Our inspection department looks after dams and cooling towers. Crews now tap the concrete from rope access to find voids and thin places. We need a tethered inspection crawler robot that climbs bare vertical concrete and does impact-echo tests: it stops, strikes the wall, records the sound and logs its position. Our own workshop will build it for our crews, who will shift and add instruments themselves.

It works outdoors in dry, dusty weather, at any heading. Pressing stop must halt all movement without letting the robot drop. A tended safety rope is always attached, through a link to EN 362. Our cable drum is fixed: leads of 9 and 7 mm (mains), 6 mm (network) and 5 mm (control), taped to a steel wire. Ground outlets have earth-leakage breakers. We supply a half-inch microphone and a laser scanner, 60 mm square.

This is a middle-priced tool; tooling for so few is hard to justify. The maker is a general machine builder with machining, sheet work, welding and assembly, and has suppliers for castings, mouldings, printed plastics, rubber, electronics and coatings.

| Need | Target or limit |
|---|---|
| Volume | 10 a year |
| Payload besides test instruments | 18 kg |
| Hanging umbilical | 60 m, 200 N |
| Grip at full load | 1.5 times the load |
| Climbing speed | at least 60 mm/s |
| Manoeuvre | turn on the spot at full load |
| Ridges and hollows | 5 mm |
| Concrete thickness tested | 150 to 500 mm |
| Size without umbilical | 1000 x 700 x 500 mm |
| Mass without payload | 32 kg, two-person lift |
| Supply | 115 V, 1300 W |
| Fall onto rope of 20 kN/m | 100 mm of slack |

---

**What has to stay on the wall**

I start with weight. I allow 270 N for the robot with its rack, 180 N for payload and 200 N for umbilical: 650 N down the wall. These also peel the robot off. With the robot's weight about 145 mm from the wall, payload at 236 and umbilical at 195, the moment is 39 + 42 + 39 = 120 N m.

Bare concrete rules out magnets. Propeller thrust at a friction of 0.8 needs 650/0.8 = 810 N; a 380 mm disc would take roughly 44 kW, and I have 1.3. Stepping suction cups need two sets, each able to hold everything, and they stop at every step. One continuous vacuum chamber remains.

The usual chamber has a skirt that slides on the wall, here about 1.4 m of rubbing edge on rough concrete. I make the edges roll instead. The lower runs of two foam-covered tracks close the long sides, and a foam roller closes each end. The sliding moves inside, where nylon-faced belts run on polyethylene runners and PTFE-coated lips touch the rollers.

The chamber is 324 mm between the tracks and 380 mm between the axles. A relief valve opens at 15 kPa, so it presses with 0.324 x 0.38 x 15,000 = 1.85 kN. I count three quarters of that on the braked tracks: 0.75 x 1,850 x 0.8 = 1.1 kN of grip, 1.7 times the load. Against peel, 1.85 kN at 190 mm gives 350 N m. A 1000 W bypass vacuum motor, bought, passes 12 l/s at 16 kPa.

**Tracks, rollers and the drive between them**

The belts are bought T10, 100 wide and 1000 long, on 24-tooth pulleys 380 mm apart. Each carries 40 mm of closed-cell sponge. The rollers share the pulleys' fixed axles and the tracks' outside diameter, 158.6 mm. At the same ground speed a pulley therefore turns about twice as fast as its roller. A rigid coupling would scrub the seal, so the pulley's spigot drives the roller through a slipping hub: 110 N x 0.3 x 35 mm = 1.15 N m, against an estimated 0.8 N m of drag.

The umbilical hangs on the right, so the right belt works hardest. Climbing takes 400 N of weight, 150 of runner friction and 130 of seals and flexing foam. At the belt's 38.2 mm pitch radius, that is 26 N m. A turn on the spot adds 395 N and needs 41 N m.

Motors in line with the pulleys would stand outboard, because the rollers fill the axle line. At 186 mm each, they would make the robot 970 wide. I lay both gearmotors across the middle of the chassis and drive out by chain. At the drivers' current limit a motor gives 13 N m; 42:12 teeth at 95% make 43 N m at the pulley. The chain then pulls 1,060 N of its allowed 1,070, so the motors' torque at that limit must be measured. The 61 rpm motor moves the belt at 70 mm/s, and its brake closes without power.

The left motor drives the front pulley and the right one the rear. The running gear thus repeats after half a turn, and both sides use the same parts.

Each gearmotor sits on a carrier that slides in a fixed block. A draw screw sets the chain, with 3.3 mm left for wear. Struts carry studs that push the axles outward and tension the belts. At peak torque a driven axle end takes 2.4 kN, 12 mm from its shoulder: 170 MPa in the 12 mm journal, and an estimated 250 in the fillet. That exceeds the 160 MPa fatigue strength of 7075, so the driven stubs are 42CrMo4. The idler stubs see about 145, too near that 160 for an estimate: drawn in aluminium, they must pass a fatigue test or become steel. The bought rod ends are rated at 3.6 kN.

**The rope pulls low and lifts the nose**

A 650 N load falling 100 mm onto the rope peaks at 650 + √(650² + 2 x 20,000 x 650 x 0.1) = 2.4 kN. I bring the pull down to axle height with a bent strap, so that it hardly tips the robot. The price is 220 N m in the strap. At its front bolt hole 41 x 6 mm is left, which gives 0.9 GPa. I therefore use quenched plate of 450 HB, which yields near 1.1 GPa.

If the front bolt takes it all, the deck's nose sees about 290 MPa at its root. That is too much for 6061, so the 4 mm deck is 7075. Two angle ribs spread the lift to the deck's screws.

**Hearing the slab over the fan**

With a wave speed of 4,000 m/s, slabs of 150 to 500 mm ring at 0.96 x 4,000/(2 x thickness), or 12.8 to 3.8 kHz. An 8 mm steel ball is short enough in contact to excite that range, and the microphone hears to 20 kHz. A rotary solenoid swings the ball on a spring wire. Its post slides in a clamp, since the foam sinks under vacuum. The microphone looks through the neck of a spun aluminium reflector. The suction motor cannot stop during a test, so a second microphone records machine noise on its own channel.

The rack is built from one-inch slotted profile. A welded frame would be stiffer for its mass, but the crews want to move instruments without drilling. The scanner stands on the main box, higher than the suction motor.

**Made ten at a time**

No piece earns a mould. Flat parts are laser-cut: walls, cheeks, deck, discs. The chamber plate is milled from 8 mm plate, with pockets down to a 2 mm floor. Blocks, carriers and struts are milled too. Boxes, duct and pulleys are sintered PA12, which gives bosses and spokes without tools; threads there are melted-in inserts. The reflector needs only a spinning mandrel.

**Power, leads and the stop button**

The umbilical's steel wire hangs on an eye in the right rail. A toothed clamp beside it grips the leads. One mains lead feeds only the suction motor, through a relay that draws its coil current from the same lead. A fault in the drives, the board or the 24 V supply cannot cut the suction, provided each mains lead has its own earth-leakage breaker on the ground. The stop button cuts drives, brake coils and striker, and leaves suction on. Motor cables and the vacuum hose rise through one boot in the deck.

**Assembly and service**

Walls, struts and props go onto the chamber plate, then runners and drives. Each axle is built on the bench with its rollers and pulleys. The bonded tracks slide on slack from the side, before discs and rod ends close the ends. Chains come next. The deck arrives with rack and suction motor already fitted, followed by the main box and most of the instruments. Later, three screws free the suction motor's clamp ring from above, and the chain is set from outside.

**Against the brief**

- Payload and grip: 1.7 times the full load if friction is 0.8. The 1.5 needs 0.70, so dusty concrete must be tested. So must the leak over rough concrete, as the motor keeps up 16 kPa only to 12 l/s. The peel sum holds only for a payload centred no higher than the tray, 236 mm from the wall; a load standing on it sits higher, and must be worked out.
- Umbilical: the 200 N is in the load sums. Met for weight; the voltage left after 60 m of lead is to be tested.
- Speed: 70 mm/s against 60. Met.
- Turn on the spot: 41 of 43 N m. The margin is thin and rests on estimated skidding, and the drag of the softer sponge comes on top. The drive may therefore need a lower gear, for which the climbing speed leaves room; to be tested.
- Ridges and hollows: missed for wide hollows, and beside wide ridges. The upper roller stays squeezed by only about 3 mm at full load, and by about 4 without payload, so a 5 mm hollow can break the seal. Crews must survey the route first. Tracks and rollers need softer sponge, which keeps the upper roller squeezed by over 5 mm; its grade, and the drag it adds in a turn, must be worked out. The model below has none of the changes this list still asks for, and all must be in it before release.
- Thickness: the frequencies fit; picking the echo out of the fan noise is to be tested.
- Position: not shown. Encoders miss track slip and a bare face gives the scanner few marks, so the error must be measured.
- Size: 907 x 598 x 438 mm with the rope link straight out, within 1000 x 700 x 500. Met.
- Mass: 24 kg budgeted, but the pieces add up to an estimated 27.6 kg, which is what the load sums allow. Met against 32; to be weighed.
- Supply: 1,000 W of suction, about 225 for drives in a full-load turn and some 35 for brakes, controls and instruments make 1,260 W at 115 V. Both drives at their current limit would take too much: 11 A against 8 makes about 310 W, and 1,345 in all. The board must therefore cap the two together, which the model lacks: 9.4 A would take 1,300 - 1,000 - 35 = 265 W from the mains. That leaves nothing for the loss in 60 m of lead, and even the 8 A that a turn needs leave only 40 W, so the need isn't shown to be met until that loss is worked out and both cap and gear are chosen to suit; the cap is to be tested.
- Fall: holds on paper with the rope in line with the robot; to be load-tested, with sideways pulls too. The link is bought to EN 362, class Q. A 500 mm fall would reach 4.3 kN and bend the strap for good, though link and eye are rated above it. Missed when heading down: the robot would swing round its eye and drop some 0.75 m further, which is more than the strap bears, so that pull must be worked out, and strap, deck and link sized for it. Missed when heading across the wall too: half that drop makes 650 + √(650² + 2 x 20,000 x 650 x 0.475) = 4.2 kN, and the strap yields near 2.9.
- Stop: drives lose power, brakes close and suction stays on; the brakes' hold at full load is to be tested. A mains failure still ends suction, and then the rope catches the robot. The stop button rides out of reach on the robot, so a second one must come with it, not modelled yet: a boxed, latching button that stands on the ground within the operator's reach, between outlet and cable drum. It cuts the 7 mm mains lead, which feeds everything but the suction; how fast the brakes then close, also in a descent, is to be tested.
- Cost: not costed; a batch of ten must be priced before release.

The sponge's life is also open, since its skin stretches at every pulley; a track must be run until it fails. The power strip and open grommets keep the robot to dry weather. Dust gets in through the suction screen's 4 mm holes and the supplies' vents; filters, and the suction they cost, must be worked out.

design.py (build123d, millimetres) builds the pieces and their assembly, and ends with product, the parts list, where each made piece names the folder of its shop programs. Its other words: bodies: what moves as one, the first standing still; joins: how the copies of a body hold; joints: a tree, each at 0 in the pose drawn; couples: gears, screws, belts and cables; rolls: how it runs on the floor; cables: drawn only; order: each copy with the way it comes from, and how far; show: about six seconds of the product at work; along: threaded on before the wire is fixed; carries: the load of its use; yearly: how many are made in a year; spec: the ratings, loads, sizes and flows of such a product; drives: what moves each axis; tools: tool points with their payload. Part 1 of 4:

FILE: design.py
"""Tethered vacuum wall crawler with an impact-echo rack. The wall is z = 0, +y points to the safety rope."""
from math import acos, asin, atan2, cos, degrees, hypot, pi, radians, sin, sqrt

from build123d import *


# Screw holes by thread size: clearance, and the mouth of the countersink for a sunk ISO 10642 head
CLEAR = {3: 3.4, 4: 4.5, 5: 5.5, 6: 6.6, 8: 9, 10: 11}
SINK = {3: 8.7, 4: 9.4}
PITCH = {3: 0.5, 4: 0.7, 5: 0.8, 6: 1, 8: 1.25, 10: 1.5, 12: 1.75}
TAP_DRILL = {3: 2.5, 4: 3.3, 5: 4.2, 6: 5}
SUNK = {3: 1, 4: 0.2}  # countersunk heads lie this far below the face; the belt slides over the M3 ones
EDGE_THREAD, BLOCK_THREAD, GUIDE_THREAD, FOOT_THREAD, AXLE_THREAD = 14, 11, 7, 10, 12  # depths of blind threads

# Tracks: T10-1000 belts (DIN 7721) on 24-tooth pulleys
AXLE_Y = 190
BELT_PITCH, BELT_BACK, BELT_TOOTH = 10, 2, 2.5
BELT_LANE, BELT_PLAY = 13, 0.4  # toothless edge that slides and seals on the runner, and the teeth's play to each side
PULLEY_TEETH, PULLEY_R = 24, 37.3
BELT_R = PULLEY_R + BELT_BACK
# Tracks and rollers are closed-cell vinyl nitrile sponge, ASTM D1056 2C1: 25 kPa at a quarter's squeeze
FOAM, FOAM_EDGE, FOAM_SEAM = 40, 12, 4  # as thick round the pulleys as on the runs
SPLICE_AT, SPLICE_W, SPLICE_DEPTH = 12, 1, 0.25  # the glued butt joint, in degrees above the idler's axis
PINHOLES, PINHOLE_D, PINHOLE_PITCH, PINHOLE_START, PINHOLE_LANE = 15, 1.5, 9, 100, 59
AXLE_Z = BELT_R + FOAM
TRACK_IN, TRACK_W = 162, 100
TRACK_OUT = TRACK_IN + TRACK_W
PULLEY_W = TRACK_W + 0.5
PULLEY_HUB_D, PULLEY_BORE, PULLEY_RIM_R, SPOKE_T, BOND_GAP = 40, 35, 31.5, 3, 0.36
BOLT_R, BOLTS = 29, 6
DISC_T, DISC_BORE, IDLER_DISC_D, DRIVE_DISC_D = 3, 34, 84, 94
BEARING_D, BEARING_W, LEAD_IN = 37, 7, 0.4  # 6805
BEARING_SEAT = BEARING_D - 0.02  # N7, for an outer ring that turns
BEARING_FLOAT = 0.5  # room behind the inboard bearing's outer ring

# Rollers and axles
AXLE_D, AXLE_WALL, AXLE_SEAT = 45, 2, 41.6
STUB_D, STUB_PLAY, STUB_SHORT, STUB_FLANGE = 25, 0.01, 0.5, 3
STUB_PLUG_D, STUB_PLUG_L = AXLE_SEAT + 0.06, 36  # shrunk into the axle
DRIVE_HOLLOWS, IDLER_HOLLOWS = ((38.5, 34), (20, 140)), ((37, 31), (14, 125))  # diameter and depth, in the steel and the aluminium stub
JOURNAL_D, JOURNAL_PLAY, JOURNAL_FILLET = 12, 0.04, 2.5
SLEEVE_D, SLEEVE_WALL = 28, 1.2
CORE_D, CORE_WALL, CORE_SEAT = 76, 1.2, 74
FOAM_BORE = 74  # the foam is stretched over the core
SLIP_T, SLIP_D = 0.25, 150  # washers of PTFE film at both ends of each roller half; they yield with the foam
ROLLER_W, ROLLER_SQUEEZE = TRACK_IN - 2 * SLIP_T, 1.5  # the foam is cut this much longer than its room
HUB_FLANGE, HUB_W, HUB_BORE, HUB_PLAY = 3, 13, AXLE_D + 0.4, 0.6
AXLE_END = TRACK_IN - HUB_PLAY - STUB_FLANGE
HUB_PLUG_D = CORE_SEAT + 0.09  # press fit in the core
SPIGOT_D, SPIGOT_WALL, SPIGOT_L, SPIGOT_LEAD = 70, 2.5, 13, 1  # the pulley's inner end, which carries and turns its roller half
COUPLING_BORE = SPIGOT_D + 0.6

# Chassis
RUNNER_W, RUNNER_T, RUNNER_L = TRACK_W - 1, 5, 300
BED_W = TRACK_W - 2 * (BELT_LANE - BELT_PLAY)
RUNNER_X = (TRACK_IN + 6, TRACK_OUT - 6)
RUNNER_SCREW_Y = (-125, 0, 125)
FLOOR_Z, FLOOR_T = FOAM + BELT_BACK + RUNNER_T, 8
FLOOR_TOP = FLOOR_Z + FLOOR_T
FLOOR_Y, PORT_D, POCKET_FLOOR, POCKET_R = 111, 38, 2, 6.5
TAP_AT = (-70, 66)  # pressure tap
VALVE_AT, VALVE_THREAD, VALVE_PITCH = (0, -62), 26.44, 1.814  # relief valve, G3/4 (ISO 228)
WALL_X, WALL_Y, WALL_T, WALL_H = 253, 30, 8, 50
WALL_OUT, WALL_TOP = WALL_Y + WALL_T / 2, FLOOR_TOP + WALL_H
WALL_SCREW_X = (-205, -85, 85, 205)
WALL_WINDOWS, WALL_WINDOW_H = ((-145, 100), (-41, 70), (41, 70), (145, 100)), 32  # middle and length
BLOCK_T, BLOCK_W, BLOCK_SCREW_Z = 12, 74, 17.5
RECESS_D, RECESS = 7.5, 4.2  # counterbores for M4 cap screws
TAKE_UP, TAKE_UP_OFFSET = 4, 2.6  # the motor's travel for the chain, and how far its middle lies toward the idler
CARRIER_L, CARRIER_H, CARRIER_T, CARRIER_FLAT, CARRIER_END = 56, 35, 8, 26, 23
CARRIER_NOSE_D, CARRIER_NOSE, CARRIER_PLAY, CARRIER_GAP = 29, 12.5, 0.15, 0.5
LOCK_SCREW_Y = 23
DRAW_SCREW_Z, DRAW_THREAD = 7, 11
PROP_L, PROP_BORE, PROP_MOUTH, PROP_SCREW_X, PROP_SCREW_Z, PROP_THREAD = 30, 42.6, 16, 227, 20, 7
MOTOR_X, PROP_X = WALL_X + CARRIER_GAP, WALL_X - PROP_L
SUPPORT_D, SUPPORT_BORE, SUPPORT_W = 24, 12, 6  # 6901 behind the small sprocket
SUPPORT_SEAT = SUPPORT_D - 0.02  # N7
MOTOR_D, MOTOR_PILOT, MOTOR_PCD, MOTOR_SHAFT, MOTOR_L = 42, 22, 35, 10, 186
GUIDE_X, GUIDE_L, GUIDE_H, GUIDE_T, GUIDE_RISE, GUIDE_SCREW_Y = 258, 180, 22, 10, 11, 20
CHEEK_X, CHEEK_T, CHEEK_FOOT, CHEEK_HEAD = 138, 8, 80, 122
CHEEK_FOOT_Y, CHEEK_HEAD_Y = (-58, 58), (-110, -15, 110)
LIP_T, LIP_BEND, LIP_FLAT, LIP_ARC, LIP_HEEL = 1.5, 5, 2, 10, 92  # curved partition
FLARE_R, FLARE_ARC = 15, 50  # its free edge is rolled away from the roller
LIP_BITE = 2  # into the roller: a twentieth of its foam
LIP_R, LIP_W = AXLE_Z - LIP_BITE, 2 * TRACK_IN - 1
LIP_SCREW_X, LIP_SCREW_Y, LIP_SLOT = (-120, -40, 40, 120), 100, 3  # the slots set the bite
LIP_REACH = LIP_R + LIP_T + LIP_BEND
LIP_START = degrees(asin((AXLE_Z - FLOOR_TOP - LIP_T - LIP_BEND) / hypot(LIP_REACH, LIP_FLAT)) - atan2(LIP_FLAT, LIP_REACH))
LIP_KNEE = AXLE_Y - LIP_REACH * cos(radians(LIP_START)) + LIP_FLAT * sin(radians(LIP_START))
DECK_Z, DECK_T, DECK_X, DECK_FRONT = 164, 4, 178, 168
DECK_TOP = DECK_Z + DECK_T
NOSE_ROOT, NOSE_NECK, NOSE_TIP = 118, 262, 275
RIB_H, RIB_W, RIB_T, RIB_L, RIB_HOLE = 40, 20, 3, 155, 12
BOOT_AT, BOOT_D = (-74, 96), 28

# Chain drives: ANSI 25H
CHAIN_PITCH, CHAIN_ROLLER, CHAIN_X, TOOTH_W = 6.35, 3.3, 272, 2.8
PIN_D, CHAIN_W, CONNECTOR_W = 2.3, 9, 10  # widths over the pins; those of the connecting link point away from the disc
SMALL_TEETH, LARGE_TEETH, CHAIN_LINKS, LINK_T = 12, 42, 88, 1
FREE_LINKS = CHAIN_LINKS - (SMALL_TEETH + LARGE_TEETH) / 2
CHAIN_CENTRES = CHAIN_PITCH / 4 * (FREE_LINKS + sqrt(FREE_LINKS ** 2 - 2 * ((LARGE_TEETH - SMALL_TEETH) / pi) ** 2))
MOTOR_Y = CHAIN_CENTRES - AXLE_Y  # toward the idler, with a new chain
SMALL_R, LARGE_R = (CHAIN_PITCH / 2 / sin(pi / teeth) for teeth in (SMALL_TEETH, LARGE_TEETH))
DISC_OUT = TRACK_IN + PULLEY_W + DISC_T
SPROCKET_T, SPROCKET_HUB_D = CHAIN_X + TOOTH_W / 2 - DISC_OUT, 72
LIGHTEN_R, LIGHTEN_D = 26, 13
PINION_W, PINION_HUB_D = 13, 17
KEY_W, KEY_L, KEY_SEAT = 3, 10, 1.8  # DIN 6885

# Struts and rod ends (ISO 12240-4, series K, 12 mm)
DRIVE_STRUT_X, IDLER_STRUT_X = 286, 276
STRUT_D, STRUT_START, STRUT_L, STRUT_BORE, STRUT_DEPTH = 22, 6, 84, 12.2, 64
WEB_T, WEB_FILLET, WEB_TIP_X = 8, 3, 250  # the web lies behind the barrel
FOOT_X, FOOT_L, FOOT_SCREW_X, FOOT_SCREW_Z = (220, 252), 14, (228, 244), 7
FOOT_KNEE_X, FOOT_KNEE_Y, FOOT_KNEE_R = 248, 36, 12  # where the foot has narrowed to a rib
STRUT_SET_Y, STUD_L = 52, 80
SEAM_Y, SEAM_R, SEAM_DEPTH, SEAM_ARC = 58, 2, 0.2, 120  # the line round the idler strut's barrel
EYE_D, EYE_W, EYE_L, EYE_THREAD = 34, 16, 50, 20
SPACER_D, SPACER_BORE = 36, 12.2
SPACER_CUP, SPACER_FLOOR, SPACER_RELIEF = STUB_D + 0.2, 3.5, 1.5

# Suction motor
VAC_Y, FAN_D, FAN_H, VAC_H = 45, 135, 62, 148
GASKET_D, GASKET_T, GASKET_SET = 70, 6, 4  # closed-cell sponge: free and squeezed thickness
VAC_Z = DECK_TOP + GASKET_SET
DUCT_WALL, SCREEN_D, SCREEN_T = 3, 48, 0.5
CLAMP_R, CLAMP_T, CLAMP_BORE = 76, 3, 116
PILLAR_D, PILLAR_THREAD = 10, 12
CAP_D, CAP_H, CAP_WALL, CAP_Z = 74, 52, 3, 283
CAP_VENT_W, CAP_VENT_Z = 26, (31, 34)
GRILLE_D, GRILLE_T, GRILLE_SLOTS = 66, 1, 18

# Rope bracket and tail
STRAP_W, STRAP_T, STRAP_R, STRAP_START, STRAP_FRONT, STRAP_LOW = 50, 6, 48, 150, 336, 64
STRAP_TAPER, STRAP_TIP = 60, 16  # its tail bears on the deck under the front cross member
STRAP_BOLT_Y, ROPE_EYE_THREAD = (229, 259), 10
TAIL_W, TAIL_T, TAIL_R, TAIL_START, TAIL_REAR, TAIL_LOW = 130, 5, 8, -70, -362, 115
TAIL_SCREWS = [(x, y) for x in (-45, 45) for y in (-82, -110)]
TAIL_WINDOW, TAIL_WINDOW_Y = (64, 225, 20), -198

# Rack: one-inch T-slot series
RAIL, SLOT_W, SLOT_LIP, SLOT_ROOM, RAIL_CORE, RAIL_EDGE = 25.4, 6.5, 2.2, 14.4, 9, 1.5
HALF = RAIL / 2
RAIL_X, RAIL_FRONT, LEFT_REAR, RIGHT_REAR = 165, 182, -433, -340
SPACER_H, SPACER_Y, PAD_D, PAD_WALL = 14, (-20, 165), 16, 5
SPACER_HOLE_D, SPACER_HOLE_Y = 17, range(20, 126, 21)  # lightening holes
RAIL_LOW = DECK_TOP + SPACER_H
RAIL_Z, RAIL_TOP = RAIL_LOW + HALF, RAIL_LOW + RAIL
RAIL_SCREW_Y = (-110, 0, 145)
CROSS_Y = (RAIL_FRONT - HALF, -85, -185)
CROSS_L = 2 * RAIL_X - RAIL
CORNER_T = 4
BRACKET, BRACKET_T, BRACKET_W = 25, 3, 22
BEARER_X, BEARER_Y = 70, (-316, -30)
TRAY_Z, TRAY_T, TRAY_X = RAIL_TOP + RAIL, 3, (-102, 152)
TRAY_TOP = TRAY_Z + TRAY_T
TRAY_SCREW_Y = (-150, -307)
TRAY_CLIP_AT, CROSS_CLIP_X = (-8, -212), -127  # clips of the two mains cords
POST_Y, POST_Z = -348, (158, 316)
POST_X = -RAIL_X + RAIL
DROP_Y, DROP_Z, DROP_LEG, DROP_HOLES = -393, (94, 172), 60, (22, 47)
DROP_FOOT, DROP_T = 30, 6
DROP_SCREW = DROP_T + HALF
BAR_X, BAR_Z, BAR_SCREW_X = (-216, 150), 130, (-45, 45)
BAR_Y = TAIL_REAR + TAIL_T + HALF

# Main box, about its own middle
BOX_W, BOX_L, BOX_H, LID_H, BOX_WALL, BOX_EDGE, BOX_Y = 240, 146, 65, 50, 3, 6, -99
BOX_SEAM = TRAY_TOP + BOX_H
BOX_TOP, BOX_REAR, BOX_FRONT = BOX_SEAM + LID_H, BOX_Y - BOX_L / 2, BOX_Y + BOX_L / 2
LID_SCREWS = [(x, y) for x in (-113, 0, 113) for y in (-66, 66)]
LID_RECESS, BOX_PAD = 4.5, 5
LID_HOLE_D, LID_RECESS_D = 4.8, 8  # ISO 273 coarse, for sintered pieces
BOARD_W, BOARD_L, BOARD_T, BOARD_AT, BOARD_RISE = 170, 96, 1.6, (-22, 8), 13
BOARD_HOLES = [(x, y) for x in (-80, 0, 80) for y in (-43, 43)]
RELAY_AT, RELAY_HOLES, MAINS_AT, MAINS_HOLES = (97, 14), 60, (97, -42), 28
STOP_AT, LASER_SWITCH_AT, SUCTION_SWITCH_AT = (-70, 43), (-24, 43), (-75, 20)  # x and height on the rear face
REAR_GROMMETS, SIDE_GROMMET = ((-73, 21), (-22, 21), (66, 21)), (-20, 54)
FRONT_GLANDS, SIDE_GLAND = ((62, 47), (92, 47), (62, 22), (92, 22)), (-42, 44)
GROMMET_D = 12
EARTH_AT, EARTH_WINDOW = (30, -57), 22  # the tray's earth stud stands through the box's floor
DECK_EARTH_AT, RAIL_EARTH_Y, CROSS_EARTH_X, LUG_T, TOOTHED_T = (90, -112), -140, -95, 1, 0.6
SCANNER_Y, SCANNER_W, SCANNER_H, SCANNER_HOLES = -130, 60, 87, 40

# Rear instruments
DAQ_W, DAQ_L, DAQ_H, DAQ_WALL, DAQ_LEG, DAQ_AT, DAQ_LID_T = 134, 88, 30, 2.5, 24, (-57, -265), 3
DAQ_LID_BEVEL = 1.5
DAQ_LID_HOLES = [(x, y) for x in (-61, 61) for y in (-38, 38)]
DAQ_LEGS = [(x, y) for x in (-38, 50) for y in (-30, 30)]
DAQ_CARD_HOLES, DAQ_CARD_RISE = [(x, y) for x in (-45, 45) for y in (-22, 22)], 8
DAQ_CARD_X, DAQ_JACK_Y, DAQ_JACK_Z = -14, 5, 8.5  # the card's RJ45 jack (IEC 60603-7) looks through the left wall
DAQ_PORTS = (-20, 0, 20, 40)
NET_AT, NET_HOLES = (-51, -265), ((12, -20), (12, 20))  # network switch
DIN_Y, DIN_X, DIN_W, DIN_H, DIN_SCREW_X = -258, (26, 158), 35, 7.5, (45, 135)  # EN 60715 rail
BREAKER_X, BREAKER_W, SLIM_W, WIDE_W, SUPPLY_L, SUPPLY_H = 34, 36, 22, 58, 110, 98
END_STOP_W = 6
CONDITIONER_AT, CONDITIONER_SIZE, CONDITIONER_HOLES = (-16, -329), (96, 48, 34), (-30, 30)
OUTLET_Y, OUTLET_Z, OUTLET_L = -14, (24, 12), 4  # one outlet for each channel, on its right end
STRIP_Y, STRIP_W, STRIP_H, STRIP_HEAD = (-220, 12), 48, 36, 60
PLUG_Y, ADAPTER_Y, ADAPTER_SIZE, STRIP_TIE_Y = -70, -166, (52, 82, 34), (-53, -153)
GRIP_X, GRIP_Y, GRIP_W, GRIP_H, GRIP_L, GRIP_SEAT, GRIP_CAP = -2, -320, 52, 14, 36, 11, 8
GRIP_GAP, GRIP_SCREW_Y, GRIP_TOOTH, GRIP_SQUEEZE = 2, (-9, 9), 4, 0.15
GRIP_FOOT_Y, GRIP_FOOT_W, GRIP_FOOT_T = 27, 11.5, 4
WRAP_AT, WRAP_BORE, WRAP_L = (165, -630, 207), 18, 30

# Acoustic head and striker
DISH_R, DISH_DEPTH, DISH_T, DISH_Z, NECK_H = 82, 42, 1, 35, 10
STEM_D, STEM_WALL, STEM_Z = 20, 2, (74, 156)
STEM_X = -RAIL_X + HALF + sqrt((STEM_D / 2) ** 2 - (SLOT_W / 2) ** 2)  # it lies in the mouth of the slot
STEM_TIE_Z = (126, 147)
MIC_D, MIC_L, MIC_Z = 12.7, 132, 40  # half-inch microphone (IEC 61094), with its BNC socket clear of the stem
SLEEVE_HOSE_D, SLEEVE_HOSE_WALL, SLEEVE_HOSE_L = STEM_D - 2 * STEM_WALL, 2.2, 5
TUBE_D, TUBE_WALL, TUBE_X, TUBE_Z, TUBE_TIE_Z = 22, 2, 104, (32, 253), (55, 188)
JAW_T, JAW_BACK, JAW_BASE, JAW_W, JAW_BODY, JAW_HOLE_X, JAW_PINCH, JAW_NOSE, JAW_SLIT = 20, 20, 10, 56, 30, 22, 17, 23, 2
JAW_BORE = TUBE_D + 0.2  # room for the tube's coat
TUBE_Y = BAR_Y - HALF - JAW_BACK
SOLENOID, SOLENOID_L, STRIKER_Z = 26, 56, 80
STRIKER_X, STRIKER_Y = TUBE_X - SOLENOID_L - 5, TUBE_Y + JAW_BACK + SOLENOID / 2
ARM_HUB_D, ARM_HUB_W, ARM_SHAFT = 16, 8, 4
WIRE_D, WIRE_L, WIRE_ROOT, WIRE_DIP, BALL_D = 2, 94, 3.5, 42, 8

UP = (Align.CENTER, Align.CENTER, Align.MIN)
CUT = Mode.SUBTRACT
X, Y, Z = Vector(1, 0, 0), Vector(0, 1, 0), Vector(0, 0, 1)


# Features that many pieces share


def polar(radius, angle):
    return radius * cos(radians(angle)), radius * sin(radians(angle))


def block(x0, x1, y0, y1, z0, z1, mode=Mode.ADD):
    with Locations(((x0 + x1) / 2, (y0 + y1) / 2, (z0 + z1) / 2)):
        Box(abs(x1 - x0), abs(y1 - y0), abs(z1 - z0), mode=mode)


def boss(d, length, at=(0, 0, 0), along=Z, mode=Mode.ADD):
    with Locations(Plane(origin=at, z_dir=along)):
        Cylinder(d / 2, length, align=UP, mode=mode)


def bore(d, depth, at=(0, 0, 0), along=Z):
    boss(d, depth, at, along, CUT)


def drilled(d, depth, at, along):
    """A blind hole that ends in the drill's point."""
    bore(d, depth, at, along)
    with Locations(Plane(origin=Vector(at) + along * depth, z_dir=along)):
        Cone(d / 2, 0, 0.3 * d, align=UP, mode=CUT)


def tapped(d, depth, at, along):
    """A blind thread, drilled three pitches deeper."""
    drilled(TAP_DRILL[d], depth + 3 * PITCH[d], at, along)
    bore(d, depth, at, along)


def countersunk(d, depth, at, along):
    bore(CLEAR[d], depth, at, along)
    with Locations(Plane(origin=at, z_dir=along)):
        Cone(SINK[d] / 2, CLEAR[d] / 2, (SINK[d] - CLEAR[d]) / 2, align=UP, mode=CUT)


def holes(d, points):
    with Locations(*points):
        Circle(d / 2, mode=CUT)


def slab(width, length, radius, z0, z1, at=(0, 0), mode=Mode.ADD):
    """An upright prism with round corners."""
    with BuildSketch(Plane.XY.offset(z0), mode=Mode.PRIVATE) as outline:
        with Locations(at):
            RectangleRounded(width, length, radius)
    extrude(outline.sketch, z1 - z0, mode=mode)


def outline(*points, mode=Mode.ADD):
    """A polygon through the points, in either sense."""
    turn = sum(a[0] * b[1] - a[1] * b[0] for a, b in zip(points, points[1:] + points[:1]))
    Polygon(*(points if turn > 0 else points[::-1]), align=None, mode=mode)


def ring(outside, inside, length):
    with BuildPart() as part:
        with BuildSketch():
            Circle(outside / 2)
            Circle(inside / 2, mode=CUT)
        extrude(amount=length)
    return part.part


# Chassis

RUNNER_SCREWS = [(side * x, y) for side in (-1, 1) for x in RUNNER_X for y in RUNNER_SCREW_Y]
WALL_SCREWS = [(x, side * WALL_Y) for side in (-1, 1) for x in WALL_SCREW_X]
CHEEK_SCREWS = [(side * CHEEK_X, y) for side in (-1, 1) for y in CHEEK_FOOT_Y]
LIP_SCREWS = [(x, side * LIP_SCREW_Y) for side in (-1, 1) for x in LIP_SCREW_X]
DECK_SCREWS = [(side * CHEEK_X, y) for side in (-1, 1) for y in CHEEK_HEAD_Y]
RAIL_SCREWS = [(side * RAIL_X, y) for side in (-1, 1) for y in RAIL_SCREW_Y]
CLAMP_LUGS = [polar(CLAMP_R, angle) for angle in (90, 210, 330)]


def plate_pockets():
    """(x0, x1, y0, y1) of each pocket between the lands of walls, cheeks, partitions, runner screws, duct and valve."""
    bay, middle, wing = (-25, 25), (35, 91), (174, 250)
    right = [(41, 162, *bay), (*wing, *bay)]
    for end, first in ((1, 3), (-1, 20)):
        right += [(*across, *sorted(end * y for y in middle)) for across in ((first, 63), (77, 132), (144, 162), wing)]
        right += [(*wing, *sorted((end * 95, end * 146)))]
    return right + [(-x1, -x0, y0, y1) for x0, x1, y0, y1 in right]


def make_chamber_plate():
    """H-shaped, ribbed roof of the suction chamber; the rollers lie in its two bays."""
    with BuildPart() as part:
        with BuildSketch() as plan:
            Rectangle(2 * TRACK_OUT, RUNNER_L)
            with Locations((0, FLOOR_Y + AXLE_Z), (0, -FLOOR_Y - AXLE_Z)):
                Rectangle(2 * TRACK_IN + 1, 2 * AXLE_Z, mode=CUT)
            fillet(plan.vertices(), 3.5)
            Circle(PORT_D / 2, mode=CUT)
            holes(3, RUNNER_SCREWS)
            holes(4, LIP_SCREWS)
            holes(5, [TAP_AT])
            holes(VALVE_THREAD, [VALVE_AT])
        extrude(amount=FLOOR_T)
        with BuildSketch(Plane.XY.offset(POCKET_FLOOR)):
            for x0, x1, y0, y1 in plate_pockets():
                with Locations((x0, y0)):
                    RectangleRounded(x1 - x0, y1 - y0, POCKET_R, align=Align.MIN)
        extrude(amount=FLOOR_T, mode=CUT)
        for x, y in WALL_SCREWS + CHEEK_SCREWS:
            countersunk(4, FLOOR_T, (x, y, 0), Z)
    return part.part


RUNNER_HOLES = [(x - TRACK_IN - TRACK_W / 2, y) for x in RUNNER_X for y in RUNNER_SCREW_Y]


def make_runner():
    """Backs the belt's whole width: the lanes seal on its two lands, and the teeth slide and are guided in the bed between them. Both ends are ramped."""
    end = RUNNER_L / 2
    with BuildPart() as part:
        with BuildSketch(Plane.YZ):
            outline((-end + RUNNER_T, 0), (end - RUNNER_T, 0), (end, RUNNER_T), (-end, RUNNER_T))
        extrude(amount=RUNNER_W / 2, both=True)
        block(-BED_W / 2, BED_W / 2, -end, end, 0, BELT_TOOTH, CUT)
        for x, y in RUNNER_HOLES:
            countersunk(3, RUNNER_T, (x, y, 0), Z)
    return part.part


FOOT_SCREWS = [(side * x, AXLE_Z - FLOOR_TOP + up * FOOT_SCREW_Z) for side in (-1, 1) for x in FOOT_SCREW_X for up in (-1, 1)]
PROP_SCREWS = [(side * PROP_SCREW_X, AXLE_Z - FLOOR_TOP + up * PROP_SCREW_Z) for side in (-1, 1) for up in (-1, 1)]


def make_cross_wall():
    """Lies flat: y is the height above the chamber plate."""
    axis = AXLE_Z - FLOOR_TOP
    with BuildPart() as part:
        with BuildSketch():
            Rectangle(2 * WALL_X, WALL_H, align=(Align.CENTER, Align.MIN))
            for x, length in WALL_WINDOWS:
                with Locations((x, WALL_H / 2)):
                    SlotOverall(length, WALL_WINDOW_H, mode=CUT)
        extrude(amount=WALL_T / 2, both=True)
        for x, y in FOOT_SCREWS:
            countersunk(4, WALL_T, (x, y, WALL_T / 2), -Z)
        for x, y in PROP_SCREWS:
            bore(CLEAR[4], WALL_T, (x, y, WALL_T / 2), -Z)
        for x in WALL_SCREW_X:
            tapped(4, EDGE_THREAD, (x, 0, 0), Y)
        for side in (-1, 1):
            for up in (-1, 1):
                tapped(4, BLOCK_THREAD, (side * WALL_X, axis + up * BLOCK_SCREW_Z, 0), X * -side)
    return part.part


def make_cheek():
    """Straddles the cross walls and carries the deck. Lies flat: y is the height above the chamber plate."""
    high = DECK_Z - FLOOR_TOP
    with BuildPart() as part:
        with BuildSketch():
            outline((-CHEEK_FOOT, 0), (CHEEK_FOOT, 0), (CHEEK_HEAD, high - 20), (CHEEK_HEAD, high), (-CHEEK_HEAD, high), (-CHEEK_HEAD, high - 20))
            Rectangle(2 * WALL_OUT + 0.6, 2 * WALL_H + 0.6, mode=CUT)
            with BuildSketch(mode=CUT) as windows:
                for side in (-1, 1):
                    outline(*[(side * x, y) for x, y in ((44, 22), (79, 22), (110, high - 21), (92, high - 12), (44, high - 12))])
                with Locations((0, 74)):
                    Rectangle(70, 28)
                fillet(windows.vertices(), 8)
        extrude(amount=CHEEK_T / 2, both=True)
        for x in CHEEK_FOOT_Y:
            tapped(4, EDGE_THREAD, (x, 0, 0), Y)
        for x in CHEEK_HEAD_Y:
            tapped(4, EDGE_THREAD, (x, high, 0), -Y)
    return part.part


def make_wall_prop():
    """Fills the bay between the feet of two struts: their thrust closes through it in compression, and its screws hold their heels. The gearmotor passes through it."""
    face = WALL_OUT - WALL_T
    with BuildPart() as part:
        with BuildSketch():
            RectangleRounded(2 * face, 2 * (AXLE_Z - FLOOR_TOP), 0.5)
            with Locations((TAKE_UP_OFFSET, 0)):
                SlotCenterToCenter(TAKE_UP, PROP_BORE, mode=CUT)
                Rectangle(face, PROP_MOUTH, align=(Align.MIN, Align.CENTER), mode=CUT)
        extrude(amount=PROP_L)
        for side in (-1, 1):
            for up in (-1, 1):
                tapped(4, PROP_THREAD, (side * face, up * PROP_SCREW_Z, PROP_SCREW_X - PROP_X), X * -side)
    return part.part


BLOCK_SCREWS = [(side * WALL_Y, up * BLOCK_SCREW_Z) for side in (-1, 1) for up in (-1, 1)]
LOCK_SCREWS = [(side * LOCK_SCREW_Y, 0) for side in (-1, 1)]
LOCK_SLOTS = [(x + TAKE_UP_OFFSET, y) for x, y in LOCK_SCREWS]
MOTOR_SCREWS = [polar(MOTOR_PCD / 2, angle) for angle in (45, 135, 225, 315)]
BLOCK_POCKET, BLOCK_WINDOW, BLOCK_RELIEF = CARRIER_GAP + CARRIER_T, CARRIER_NOSE_D + 0.6, CARRIER_GAP + 0.5
DRAW_SCREW = (BLOCK_W / 2, DRAW_SCREW_Z, CARRIER_GAP + CARRIER_T / 2)


def carrier_plan(travel=0, play=0, middle=0):
    """The motor carrier's outline, or with travel and play that of its pocket."""
    flat, end, high, low = (CARRIER_FLAT + travel) / 2, (CARRIER_L + travel) / 2 + play, CARRIER_H / 2 + play, CARRIER_END / 2 + play
    with BuildSketch(mode=Mode.PRIVATE) as plan:
        outline(*[(middle + side * x, side * y) for side in (1, -1) for x, y in ((flat, -high), (end, -low), (end, low), (flat, high))])
        fillet(plan.vertices(), 3.5)
    return plan.sketch


def make_motor_block():
    """Closes the motor bay and guides the motor carrier. It stays fixed; the origin is the middle of the bay's mouth."""
    top = WALL_TOP - AXLE_Z
    with BuildPart() as part:
        slab(BLOCK_W, WALL_H, 3, 0, BLOCK_T, (0, top - WALL_H / 2))
        extrude(carrier_plan(TAKE_UP, CARRIER_PLAY, TAKE_UP_OFFSET), BLOCK_POCKET, mode=CUT)
        with BuildSketch():  # room for the gearmotor's rim
            with Locations((TAKE_UP_OFFSET, 0)):
                SlotCenterToCenter(TAKE_UP, PROP_BORE)
        extrude(amount=BLOCK_RELIEF, mode=CUT)
        with BuildSketch():
            with Locations((TAKE_UP_OFFSET, 0)):
                SlotCenterToCenter(TAKE_UP, BLOCK_WINDOW)
            with Locations(*LOCK_SLOTS):
                SlotCenterToCenter(TAKE_UP, CLEAR[5])
        extrude(amount=BLOCK_T, mode=CUT)
        for x, y in BLOCK_SCREWS:
            bore(CLEAR[4], BLOCK_T, (x, y, 0))
            bore(RECESS_D, RECESS, (x, y, BLOCK_T), -Z)
        bore(CLEAR[4], CARRIER_T, DRAW_SCREW, -X)
        for side in (-1, 1):
            tapped(3, GUIDE_THREAD, (side * GUIDE_SCREW_Y, top, GUIDE_X - WALL_X), -Y)
    return part.part


def make_motor_carrier():
    """Holds the gearmotor and the bearing that bears the chain's pull. The origin is on the motor's axis, at its face; +x points to the idler."""
    with BuildPart() as part:
        extrude(carrier_plan(), CARRIER_T)
        boss(CARRIER_NOSE_D, CARRIER_NOSE)
        for d, depth, z, way in ((MOTOR_PILOT, CARRIER_NOSE, 0, Z), (SUPPORT_SEAT, SUPPORT_W, CARRIER_NOSE, -Z)):
            bore(d, depth, (0, 0, z), way)
            with Locations(Plane(origin=(0, 0, z), z_dir=way)):
                Cone(d / 2 + LEAD_IN, d / 2, LEAD_IN, align=UP, mode=CUT)
        for x, y in MOTOR_SCREWS:
            bore(CLEAR[4], CARRIER_T, (x, y, 0))
            bore(RECESS_D, CARRIER_NOSE, (x, y, CARRIER_T - RECESS))
        for x, y in LOCK_SCREWS:
            bore(5, CARRIER_T, (x, y, 0))
        tapped(4, DRAW_THREAD, (CARRIER_L / 2, DRAW_SCREW_Z, CARRIER_T / 2), -X)
    return part.part


def make_top_guide():
    """Carries the belt's upper run. Lies flat: y = 0 is the top of the motor block."""
    notch = BLOCK_W / 2 + 0.3
    with BuildPart() as part:
        with BuildSketch() as side_view:
            with Locations((0, GUIDE_RISE - GUIDE_H / 2)):
                Rectangle(GUIDE_L, GUIDE_H)
            Rectangle(2 * notch, GUIDE_H, align=(Align.CENTER, Align.MAX), mode=CUT)
            fillet(side_view.vertices(), 3.2)
        extrude(amount=GUIDE_T / 2, both=True)
        for side in (-1, 1):
            countersunk(3, GUIDE_RISE, (side * GUIDE_SCREW_Y, GUIDE_RISE, 0), -Y)
    return part.part


def strut_corners(strut_x):
    """A strut from above; the origin is on the barrel's axis, at the cross wall."""
    heel, toe, edge = FOOT_X[0] - strut_x, FOOT_X[1] - strut_x, STRUT_D / 2
    return (toe, STRUT_START), (edge, STRUT_START), (edge, STRUT_L), (WEB_TIP_X - strut_x, STRUT_L), (FOOT_KNEE_X - strut_x, FOOT_KNEE_Y), (heel, FOOT_L), (heel, 0), (toe, 0)


def strut_plan(strut_x):
    with BuildSketch(mode=Mode.PRIVATE) as plan:
        outline(*strut_corners(strut_x))
        fillet(plan.vertices().sort_by_distance((FOOT_X[1] - strut_x, STRUT_START, 0))[0], 3.2)
        fillet(plan.vertices().sort_by_distance((FOOT_KNEE_X - strut_x, FOOT_KNEE_Y, 0))[0], FOOT_KNEE_R)
    return plan.sketch


def strut(strut_x):
    """A barrel for the tension stud, on a web that passes between the chain's runs. Inside the track, the foot tapers into a rib along the web's edge."""
    heel, toe = FOOT_X[0] - strut_x, FOOT_X[1] - strut_x
    with BuildPart() as part:
        with BuildSketch(Plane.XZ) as section:
            Circle(STRUT_D / 2)
            Rectangle(-toe, WEB_T, align=(Align.MAX, Align.CENTER))
            with Locations((toe, 0)):
                Rectangle(toe - heel, STRUT_D, align=(Align.MAX, Align.CENTER))
            fillet(section.vertices().filter_by_position(Axis.Y, -WEB_T, WEB_T).filter_by_position(Axis.X, heel, 0), WEB_FILLET)
        extrude(amount=-STRUT_L)
        with BuildSketch():
            add(strut_plan(strut_x))
            with Locations((0, STRUT_START)):
                Rectangle(STRUT_D, STRUT_L, align=Align.MIN)
        extrude(amount=STRUT_D, both=True, mode=Mode.INTERSECT)
        drilled(STRUT_BORE, STRUT_DEPTH, (0, STRUT_L, 0), -Y)
        bore(4, STRUT_D, (0, STRUT_SET_Y, 0), X)
        for x in FOOT_SCREW_X:
            for up in (-1, 1):
                tapped(4, FOOT_THREAD, (x - strut_x, 0, up * FOOT_SCREW_Z), Y)
    return part.part


def make_drive_strut():
    return strut(DRIVE_STRUT_X)


def make_idler_strut():
    reach = STRUT_D / 2 + SEAM_R - SEAM_DEPTH
    with BuildPart() as part:
        add(strut(IDLER_STRUT_X))
        with BuildSketch(Plane.XY.rotated((0, -SEAM_ARC, 0))):
            with Locations((reach, SEAM_Y)):
                Circle(SEAM_R)
        revolve(axis=Axis.Y, revolution_arc=2 * SEAM_ARC, mode=CUT)
    return part.part


def make_partition():
    """Curved, PTFE-coated lip that seals against a roller. The foam runs on over a radius from either side, and the free edge stands 5 mm clear of it.
    z = 0 is the top of the chamber plate."""
    with BuildPart() as part:
        with BuildSketch(Plane.YZ):
            with BuildLine():
                tips = []
                for rise in (0, LIP_T):
                    foot = Line((LIP_HEEL, rise), (LIP_KNEE, rise))
                    fold = JernArc(foot @ 1, foot % 1, LIP_BEND + LIP_T - rise, 90 + LIP_START)
                    lower = PolarLine(fold @ 1, LIP_FLAT, 90 + LIP_START)
                    land = JernArc(lower @ 1, lower % 1, LIP_R + rise, -LIP_ARC)
                    upper = PolarLine(land @ 1, LIP_FLAT, 90 + LIP_START - LIP_ARC)
                    tips.append(JernArc(upper @ 1, upper % 1, FLARE_R + LIP_T - rise, FLARE_ARC) @ 1)
                Line((LIP_HEEL, 0), (LIP_HEEL, LIP_T))
                Line(*tips)
            make_face()
        extrude(amount=LIP_W / 2, both=True)
        with BuildSketch():
            with Locations(*[(x, LIP_SCREW_Y) for x in LIP_SCREW_X]):
                SlotCenterToCenter(LIP_SLOT, CLEAR[4], rotation=90)
        extrude(amount=LIP_T, mode=CUT)
    return part.part


def make_deck():
    with BuildPart() as part:
        with BuildSketch() as plan:
            right = [(DECK_X, -CHEEK_HEAD), (DECK_X, DECK_FRONT), (NOSE_ROOT, DECK_FRONT), (STRAP_W / 2, NOSE_NECK), (STRAP_W / 2, NOSE_TIP)]
            outline(*right, *[(-x, y) for x, y in reversed(right)])
            fillet(plan.vertices(), 5)
            with Locations((-92, -51), (92, -51)):
                RectangleRounded(68, 98, 12, mode=CUT)  # lightening windows
            with Locations((0, -32)):
                RectangleRounded(80, 56, 12, mode=CUT)
            holes(PORT_D, [(0, VAC_Y)])
            holes(BOOT_D, [BOOT_AT])
            holes(CLEAR[4], DECK_SCREWS)
            holes(CLEAR[5], RAIL_SCREWS + TAIL_SCREWS + [DECK_EARTH_AT] + [(x, VAC_Y + y) for x, y in CLAMP_LUGS])
            holes(CLEAR[8], [(0, y) for y in STRAP_BOLT_Y])
        extrude(amount=DECK_T)
    return part.part


def hook_section(reach, drop, thick, radius):
    """Side view of a plate that runs out from the origin and bends down."""
    with BuildSketch(Plane.YZ, mode=Mode.PRIVATE) as section:
        with BuildLine():
            FilletPolyline((0, thick), (reach, thick), (reach, -drop), radius=radius + thick)
            FilletPolyline((0, 0), (reach - thick, 0), (reach - thick, -drop), radius=radius)
            Line((0, 0), (0, thick))
            Line((reach, -drop), (reach - thick, -drop))
        make_face()
    return section.sketch


def strap_taper():
    """The two corners that come off the rope bracket's tail."""
    with BuildSketch(mode=Mode.PRIVATE) as corners:
        for side in (-1, 1):
            outline((side * STRAP_TIP / 2, 0), (side * STRAP_W / 2, 0), (side * STRAP_W / 2, STRAP_TAPER))
    return corners.sketch


def make_rope_bracket():
    """Brings the rope's pull down to the height of the axles."""
    reach = STRAP_FRONT - STRAP_START
    with BuildPart() as part:
        extrude(hook_section(reach, DECK_TOP - STRAP_LOW, STRAP_T, STRAP_R), STRAP_W / 2, both=True)
        extrude(strap_taper(), STRAP_T, mode=CUT)
        for y in STRAP_BOLT_Y:
            bore(CLEAR[8], STRAP_T, (0, y - STRAP_START, 0))
        bore(CLEAR[ROPE_EYE_THREAD], STRAP_T, (0, reach, AXLE_Z - DECK_TOP), -Y)
    return part.part


TAIL_HOLES = [(-x, TAIL_START - y) for x, y in TAIL_SCREWS]
TAIL_UNIT_HOLES = [(-CONDITIONER_AT[0] - x, TAIL_START - CONDITIONER_AT[1]) for x in CONDITIONER_HOLES]


def make_tail_bracket():
    """Reaches over the rear roller; carries the conditioner and the tool bar."""
    reach = TAIL_START - TAIL_REAR
    with BuildPart() as part:
        extrude(hook_section(reach, DECK_TOP - TAIL_LOW, TAIL_T, TAIL_R), TAIL_W / 2, both=True)
        slab(*TAIL_WINDOW, 0, TAIL_T, (0, TAIL_START - TAIL_WINDOW_Y), CUT)
        for x, y in TAIL_HOLES:
            bore(CLEAR[5], TAIL_T, (x, y, 0))
        for x, y in TAIL_UNIT_HOLES:
            bore(CLEAR[4], TAIL_T, (x, y, 0))
        for x in BAR_SCREW_X:
            bore(CLEAR[5], TAIL_T, (x, reach, BAR_Z - DECK_TOP), -Y)
    return part.part


def angle_bar(wide, high, wall, length):
    """Stock angle along z, its heel on the axis."""
    with BuildSketch(mode=Mode.PRIVATE) as section:
        outline((0, 0), (wide, 0), (wide, wall), (wall, wall), (wall, high), (0, high))
    extrude(section.sketch, length / 2, both=True)


RIB_PITCH = CHEEK_HEAD_Y[2] - CHEEK_HEAD_Y[1]


def make_deck_rib():
    """Structural angle; it holds the deck down on the cheeks when the rope lifts its nose."""
    with BuildPart() as part:
        angle_bar(RIB_W, RIB_H, RIB_T, RIB_L)
        for end in (-1, 1):
            bore(CLEAR[4], RIB_T, (RIB_HOLE, 0, end * RIB_PITCH / 2), Y)
    return part.part


# Running gear


def make_pulley():
    """Spoked T10 pulley, with inserts in its outer end. The grooves stop short of the inner end, and keep the belt from being drawn inboard.
    Its spigot reaches into the roller's coupling hub."""
    root = PULLEY_R - BELT_TOOTH - 0.1
    with BuildPart() as part:
        with BuildSketch():
            Circle(PULLEY_R)
            Circle(PULLEY_RIM_R, mode=CUT)
            Circle(PULLEY_HUB_D / 2 + SPOKE_T)
            with PolarLocations(BOLT_R, BOLTS):
                Circle(5)
                Rectangle(BOLT_R, SPOKE_T, align=(Align.MAX, Align.CENTER))
            Circle((PULLEY_HUB_D + BOND_GAP) / 2, mode=CUT)
        extrude(amount=PULLEY_W)
        with BuildSketch(Plane.XY.offset(BELT_LANE - BELT_PLAY)):
            with PolarLocations(0, PULLEY_TEETH):
                outline((root, -2.05), (root + 3, -3.45), (root + 3, 3.45), (root, 2.05))
        extrude(amount=PULLEY_W, mode=CUT)
        spigot = SPIGOT_D / 2
        turned((spigot - SPIGOT_WALL, 0), (spigot, 0), (spigot, SPIGOT_LEAD - SPIGOT_L), (spigot - SPIGOT_LEAD, -SPIGOT_L), (spigot - SPIGOT_WALL, -SPIGOT_L))
        for k in range(BOLTS):
            bore(5, 14, (*polar(BOLT_R, k * 360 / BOLTS), PULLEY_W), -Z)
    return part.part


def seated_tube(outside, inside, length, seat, depth):
    """A tube with a bored seat and a lead-in at each end."""
    with BuildPart() as part:
        add(ring(outside, inside, length))
        for z, way in ((0, Z), (length, -Z)):
            bore(seat, depth, (0, 0, z), way)
            with Locations(Plane(origin=(0, 0, z), z_dir=way)):
                Cone(seat / 2 + LEAD_IN, seat / 2, LEAD_IN, align=UP, mode=CUT)
    return part.part


def make_pulley_hub():
    """The outboard bearing locates the pulley, between its shoulder and the disc. The inboard one is pressed in only as far as the sleeve."""
    with BuildPart() as part:
        add(seated_tube(PULLEY_HUB_D, PULLEY_BORE, PULLEY_W, BEARING_SEAT, BEARING_W))
        bore(BEARING_SEAT, BEARING_W + BEARING_FLOAT)
    return part.part


DISC_SCREWS = [polar(BOLT_R, k * 360 / BOLTS) for k in range(BOLTS)]
LIGHTEN_HOLES = [polar(LIGHTEN_R, (k + 0.5) * 360 / BOLTS) for k in range(BOLTS)]


def make_idler_disc():
    with BuildPart() as part:
        boss(IDLER_DISC_D, DISC_T)
        bore(DISC_BORE, DISC_T)
        for x, y in DISC_SCREWS:
            countersunk(4, DISC_T, (x, y, DISC_T), -Z)
    return part.part


def make_drive_disc():
    with BuildPart() as part:
        with BuildSketch():
            Circle(DRIVE_DISC_D / 2)
            holes(DISC_BORE, [(0, 0)])
            holes(CLEAR[4], DISC_SCREWS)
        extrude(amount=DISC_T)
    return part.part


def sprocket_outline(teeth):
    """ANSI 25 teeth: a round seat, straight flanks and a land; a seat lies on +x."""
    pitch_r, seat, flank = CHAIN_PITCH / 2 / sin(pi / teeth), CHAIN_ROLLER / 2 + 0.05, 2.9
    lean = 22 + 150 / teeth
    mouth = Vector(pitch_r, 0) + Vector(polar(seat, 90 + lean))
    tip = mouth + Vector(polar(flank, lean))
    with BuildSketch(mode=Mode.PRIVATE) as sketch:
        with BuildLine():
            for k in range(teeth):
                at = lambda x, y, more=0: Vector(x, y).rotate(Axis.Z, (k + more) * 360 / teeth)
                ThreePointArc(at(mouth.X, -mouth.Y), at(pitch_r - seat, 0), at(mouth.X, mouth.Y))
                Polyline(at(mouth.X, mouth.Y), at(tip.X, tip.Y), at(tip.X, -tip.Y, 1), at(mouth.X, -mouth.Y, 1))
        make_face()
    return sketch.sketch


def make_large_sprocket():
    """The teeth lie at z = 0; the hub holds them off the disc."""
    with BuildPart() as part:
        extrude(sprocket_outline(LARGE_TEETH), TOOTH_W, dir=Z)
        boss(SPROCKET_HUB_D, SPROCKET_T)
        bore(DISC_BORE, SPROCKET_T)
        for x, y in LIGHTEN_HOLES:
            bore(LIGHTEN_D, SPROCKET_T, (x, y, 0))
        for x, y in DISC_SCREWS:
            countersunk(4, SPROCKET_T, (x, y, 0), Z)
    return part.part


def spacer_sizes(strut_x, clear_of):
    """Length of a hub spacer, and of the nose that reaches in to the bearing's inner ring."""
    return strut_x - EYE_W / 2 - TRACK_IN - PULLEY_W, clear_of + 0.6 - TRACK_IN - PULLEY_W


DRIVE_SPACER, IDLER_SPACER = spacer_sizes(DRIVE_STRUT_X, DISC_OUT + SPROCKET_T), spacer_sizes(IDLER_STRUT_X, DISC_OUT)


def hub_spacer(length, nose):
    """A cup over the end of the stub's bearing seat; its floor is relieved for the journal's fillet."""
    inside, cup, neck, rim, floor = SPACER_BORE / 2, SPACER_CUP / 2, SLEEVE_D / 2, SPACER_D / 2, length - SPACER_FLOOR
    with BuildPart() as part:
        turned((cup, 0), (neck - 0.3, 0), (neck, 0.3), (neck, nose), (rim - 0.3, nose), (rim, nose + 0.3), (rim, length), (inside, length),
               (inside, floor + SPACER_RELIEF), (inside + SPACER_RELIEF, floor), (cup, floor))
    return part.part


def make_drive_spacer():
    return hub_spacer(*DRIVE_SPACER)


def make_idler_spacer():
    return hub_spacer(*IDLER_SPACER)


def make_axle():
    """Fixed tube on which the rollers turn. Belts, chain and vacuum bow it by 0.85 mm in a climb and 1.15 mm in a turn."""
    return seated_tube(AXLE_D, AXLE_D - 2 * AXLE_WALL, 2 * AXLE_END, AXLE_SEAT, STUB_PLUG_L + 1)


STUB_SHOULDER = STUB_PLUG_L + STUB_FLANGE + HUB_PLAY


def stub_neck(spacer):
    """Where the bearing seat ends, just inside the spacer's floor."""
    return STUB_SHOULDER + PULLEY_W + spacer - SPACER_FLOOR - STUB_SHORT


def stub(spacer, hollows):
    """An axle's end. Its screw clamps the rod end's steel ball, spacer, inner rings and sleeve against its shoulder."""
    plug, seat, journal, collar = STUB_PLUG_D / 2, (STUB_D - STUB_PLAY) / 2, (JOURNAL_D - JOURNAL_PLAY) / 2, SLEEVE_D / 2
    rim, back, neck = AXLE_D / 2 - 0.5, STUB_PLUG_L + STUB_FLANGE, stub_neck(spacer)
    end = STUB_SHOULDER + PULLEY_W + spacer + EYE_W - STUB_SHORT
    with BuildPart() as part:
        with BuildSketch(Plane.XZ) as section:
            outline((0, 0), (plug - LEAD_IN, 0), (plug, 1), (plug, STUB_PLUG_L), (rim, STUB_PLUG_L), (rim, back), (collar, back), (collar, STUB_SHOULDER), (seat, STUB_SHOULDER),
                    (seat, neck - LEAD_IN), (seat - LEAD_IN, neck), (journal, neck), (journal, end - LEAD_IN), (journal - LEAD_IN, end), (0, end))
            fillet(section.vertices().sort_by_distance((journal, neck, 0))[0], JOURNAL_FILLET)
        revolve(axis=Axis.Z)
        bore(*hollows[0])
        drilled(*hollows[1], (0, 0, 0), Z)
        tapped(6, AXLE_THREAD, (0, 0, end), -Z)
    return part.part


def make_drive_stub():
    """Steel, since it bears the chain too. At peak torque 2.4 kN act 12 mm from the shoulder: 170 MPa, and 250 in the fillet against a fatigue strength of 450."""
    return stub(DRIVE_SPACER[0], DRIVE_HOLLOWS)


def make_idler_stub():
    """At peak torque 1.4 kN act on the journal: 100 MPa, and 145 in the fillet against a fatigue strength of 160."""
    return stub(IDLER_SPACER[0], IDLER_HOLLOWS)


def make_pulley_sleeve():
    return ring(SLEEVE_D, SLEEVE_D - 2 * SLEEVE_WALL, PULLEY_W - 2 * BEARING_W)


def make_roller_core():
    return seated_tube(CORE_D, CORE_D - 2 * CORE_WALL, ROLLER_W - 2 * (HUB_FLANGE + HUB_PLAY), CORE_SEAT, HUB_W)


def core_plug(bore_d):
    plug, inside = HUB_PLUG_D / 2, bore_d / 2
    with BuildPart() as part:
        turned((inside + 0.5, 0), (CORE_D / 2, 0), (CORE_D / 2, HUB_FLANGE), (plug, HUB_FLANGE), (plug, HUB_W - 1), (plug - 0.5, HUB_W),
               (inside + 0.5, HUB_W), (inside, HUB_W - 0.5), (inside, 0.5))
    return part.part


def make_roller_hub():
    """Plugs the core's inner end, and is its plain bearing on the axle."""
    return core_plug(HUB_BORE)


def make_coupling_hub():
    """Plugs the core's outer end. The vacuum presses it on the pulley's spigot, which drives it by friction.
    It has to slip: at the same speed over the wall, the pulley turns twice as fast as the roller."""
    return core_plug(COUPLING_BORE)


def make_roller_foam():
    """Bonded on its core, and then ground true to the hubs; the edge toward the track is round."""
    with BuildPart() as part:
        boss(2 * AXLE_Z, ROLLER_W + ROLLER_SQUEEZE)
        fillet(part.edges().group_by(Axis.Z)[-1], FOAM_SEAM)
        bore(FOAM_BORE, ROLLER_W + ROLLER_SQUEEZE)
    return part.part


def make_slip_disc():
    return ring(SLIP_D, AXLE_D + 0.6, SLIP_T)


def make_flank_disc():
    """Rides on the pulley's spigot, between a roller and the track's flank, which turns twice as fast."""
    return ring(SLIP_D, SPIGOT_D + 0.8, SLIP_T)


def pinholes():
    """Mouth and inward direction of each pinhole in the track's skin: along the upper run, and on round the drive pulley."""
    runs = [PINHOLE_START + k * PINHOLE_PITCH for k in range(PINHOLES)]
    outward = [Vector(polar(1, degrees(max(run - AXLE_Y, 0) / AXLE_Z) - 90)) for run in runs]
    return [(Vector(min(run, AXLE_Y), 0, PINHOLE_LANE) + out * AXLE_Z, -out) for run, out in zip(runs, outward)]

def make_track_foam():
    """One even strip of skinned closed-cell sponge (200% at break), bonded to the belt on a round drum: the runs are 12% shorter than the free strip,
    and the skin stretches 83% round a pulley. The inner flank, at z = 0, seals against the rollers; the edges are rounded on a former."""
    with BuildPart() as part:
        with BuildSketch():
            SlotCenterToCenter(2 * AXLE_Y, 2 * AXLE_Z)
        extrude(amount=TRACK_W)
        fillet(part.edges().group_by(Axis.Z)[-1], FOAM_EDGE)
        fillet(part.edges().group_by(Axis.Z)[0], FOAM_SEAM)
        with BuildSketch():
            SlotCenterToCenter(2 * AXLE_Y, 2 * BELT_R)
        extrude(amount=TRACK_W, mode=CUT)
        with Locations(Location((-AXLE_Y, 0), 180 + SPLICE_AT)):
            block(AXLE_Z - SPLICE_DEPTH, AXLE_Z + 1, -SPLICE_W / 2, SPLICE_W / 2, 0, TRACK_W, CUT)
        for mouth, way in pinholes():
            bore(PINHOLE_D, PINHOLE_D + 1, mouth - way, way)
    return part.part


# Suction


def make_duct():
    """Rises between the two gearmotors, then leans forward to the suction motor."""
    knee, top = WALL_H + 3, DECK_Z - GASKET_SET - FLOOR_TOP
    with BuildPart() as part:
        slab(76, 2 * WALL_Y - WALL_T - 1, 8, 0, 4)
        boss(GASKET_D, 4, (0, VAC_Y, top), -Z)
        for d, mode in ((PORT_D + 2 * DUCT_WALL, Mode.ADD), (PORT_D, CUT)):
            for y, z in ((0, 0), (0, knee), (VAC_Y, top - 4), (VAC_Y, top)):
                with BuildSketch(Plane(origin=(0, y, z))):
                    Circle(d / 2)
            loft(ruled=True, mode=mode)
    return part.part


def make_gasket():
    return ring(GASKET_D, PORT_D, GASKET_T)


def make_inlet_screen():
    with BuildPart() as part:
        with BuildSketch():
            Circle(SCREEN_D / 2)
            holes(4, [(0, 0)] + [polar(5 * row, k * 60 / row) for row in (1, 2, 3) for k in range(6 * row)])
        extrude(amount=SCREEN_T)
    return part.part


def make_clamp_ring():
    with BuildPart() as part:
        with BuildSketch():
            Circle(FAN_D / 2)
            with PolarLocations(CLAMP_R - 8, 3, start_angle=90):
                SlotCenterToCenter(16, 17)
            holes(CLAMP_BORE, [(0, 0)])
            holes(CLEAR[5], CLAMP_LUGS)
        extrude(amount=CLAMP_T)
    return part.part


def make_clamp_pillar():
    """Sets the gasket's squeeze; tapped at both ends, so the suction motor comes off from above."""
    length = FAN_H + GASKET_SET
    with BuildPart() as part:
        boss(PILLAR_D, length)
        tapped(5, PILLAR_THREAD, (0, 0, 0), Z)
        tapped(5, PILLAR_THREAD, (0, 0, length), -Z)
    return part.part


def make_motor_cap():
    """Leads cooling air down over the suction motor's commutator."""
    with BuildPart() as part:
        boss(CAP_D, CAP_H)
        fillet(part.edges().group_by(Axis.Z)[-1], 1.5)
        bore(CAP_D - 2 * CAP_WALL + 0.4, CAP_H - 4)
        bore(GRILLE_D - 5, CAP_H)
        bore(GRILLE_D + 0.7, GRILLE_T, (0, 0, CAP_H), -Z)
        block(-CAP_D, 0, -CAP_VENT_W / 2, CAP_VENT_W / 2, *CAP_VENT_Z, CUT)
        bore(CLEAR[3], CAP_D, (0, -CAP_D / 2, 8), Y)
        for side in (-1, 1):
            bore(7, 1, (0, side * (CAP_D / 2 - 0.5), 8), Y * side)
    return part.part


def make_fan_grille():
    with BuildPart() as part:
        with BuildSketch():
            Circle(GRILLE_D / 2)
            with PolarLocations(0, GRILLE_SLOTS):
                outline(polar(13, -4), polar(29.5, 22), polar(29.5, 33), polar(13, 6), mode=CUT)
            holes(5, [(0, 0)])
        extrude(amount=GRILLE_T)
    return part.part


# Rack


def rail_section():
    lip, room, core = HALF - SLOT_LIP, SLOT_ROOM / 2, RAIL_CORE / 2
    half_slot = [(HALF + 1, SLOT_W / 2), (lip, SLOT_W / 2), (lip, room), (room + 1.6, room), (core, core - 1.6)]
    with BuildSketch(mode=Mode.PRIVATE) as section:
        RectangleRounded(RAIL, RAIL, RAIL_EDGE)
        with PolarLocations(0, 4):
            outline(*half_slot, *[(x, -y) for x, y in reversed(half_slot)], mode=CUT)
        Circle(TAP_DRILL[6] / 2, mode=CUT)
    return section.sketch


END_THREAD = 20
KEY_HOLES = [RAIL_FRONT - y for y in CROSS_Y[1:]]  # for the key of the cross members' end screws
BEARER_HOLES = [BEARER_Y[1] - y for y in CROSS_Y[1:]]


def rail(length, cross_holes=(), tapped_ends=()):
    """A length of slotted profile along z; cross holes run along x, and its ends are 0 and 1."""
    with BuildPart() as part:
        extrude(rail_section(), length)
        for z in cross_holes:
            bore(CLEAR[5], RAIL, (-HALF, 0, z), X)
        for end in tapped_ends:
            bore(6, END_THREAD, (0, 0, end * length), -Z if end else Z)
    return part.part


def make_left_rail():
    return rail(RAIL_FRONT - LEFT_REAR, KEY_HOLES)


def make_right_rail():
    return rail(RAIL_FRONT - RIGHT_REAR, KEY_HOLES, tapped_ends=(1,))


def make_cross_member():
    return rail(CROSS_L, tapped_ends=(0, 1))


def make_bearer():
    return rail(BEARER_Y[1] - BEARER_Y[0], BEARER_HOLES)


def make_post():
    return rail(POST_Z[1] - POST_Z[0])


def make_drop_bar():
    return rail(DROP_Z[1] - DROP_Z[0])


def make_tool_bar():
    return rail(BAR_X[1] - BAR_X[0])


def make_rail_spacer():
    with BuildPart() as part:
        block(-12.5, 12.5, *SPACER_Y, 0, SPACER_H)
        for y in RAIL_SCREW_Y[1:]:
            bore(CLEAR[5], SPACER_H, (0, y, 0))
        for y in SPACER_HOLE_Y:
            bore(SPACER_HOLE_D, SPACER_H, (0, y, 0))
    return part.part


def make_rail_pad():
    return ring(PAD_D, PAD_D - 2 * PAD_WALL, SPACER_H)


CORNER_HOLES = [(0, 0), (RAIL, 0), (2 * RAIL, 0), (0, RAIL), (0, 2 * RAIL)]


def make_corner_plate():
    far = 2 * RAIL + HALF
    with BuildPart() as part:
        with BuildSketch() as plan:
            outline((-HALF, -HALF), (far, -HALF), (far, HALF), (HALF, HALF), (HALF, far), (-HALF, far))
            fillet(plan.vertices(), 2)
            holes(CLEAR[5], CORNER_HOLES)
        extrude(amount=CORNER_T)
    return part.part


def make_corner_bracket():
    with BuildPart() as part:
        angle_bar(BRACKET, BRACKET, BRACKET_T, BRACKET_W)
        bore(CLEAR[5], BRACKET_T, (HALF, 0, 0), Y)
        bore(CLEAR[5], BRACKET_T, (0, HALF, 0), X)
    return part.part


def make_drop_bracket():
    with BuildPart() as part:
        angle_bar(DROP_FOOT, DROP_LEG, DROP_T, BRACKET_W)
        bore(CLEAR[5], DROP_T, (DROP_SCREW, 0, 0), Y)
        for y in DROP_HOLES:
            bore(CLEAR[5], DROP_T, (0, y, 0), X)
    return part.part


TRAY_SCREWS = [(side * BEARER_X, y) for y in (*CROSS_Y[1:], *TRAY_SCREW_Y) for side in (-1, 1)]
TRAY_UNIT_SCREWS = [(DAQ_AT[0] + x, DAQ_AT[1] + y) for x, y in DAQ_LEGS] + [(NET_AT[0] + x, NET_AT[1] + y) for x, y in NET_HOLES]
DIN_SCREWS = [(x, DIN_Y) for x in DIN_SCREW_X]
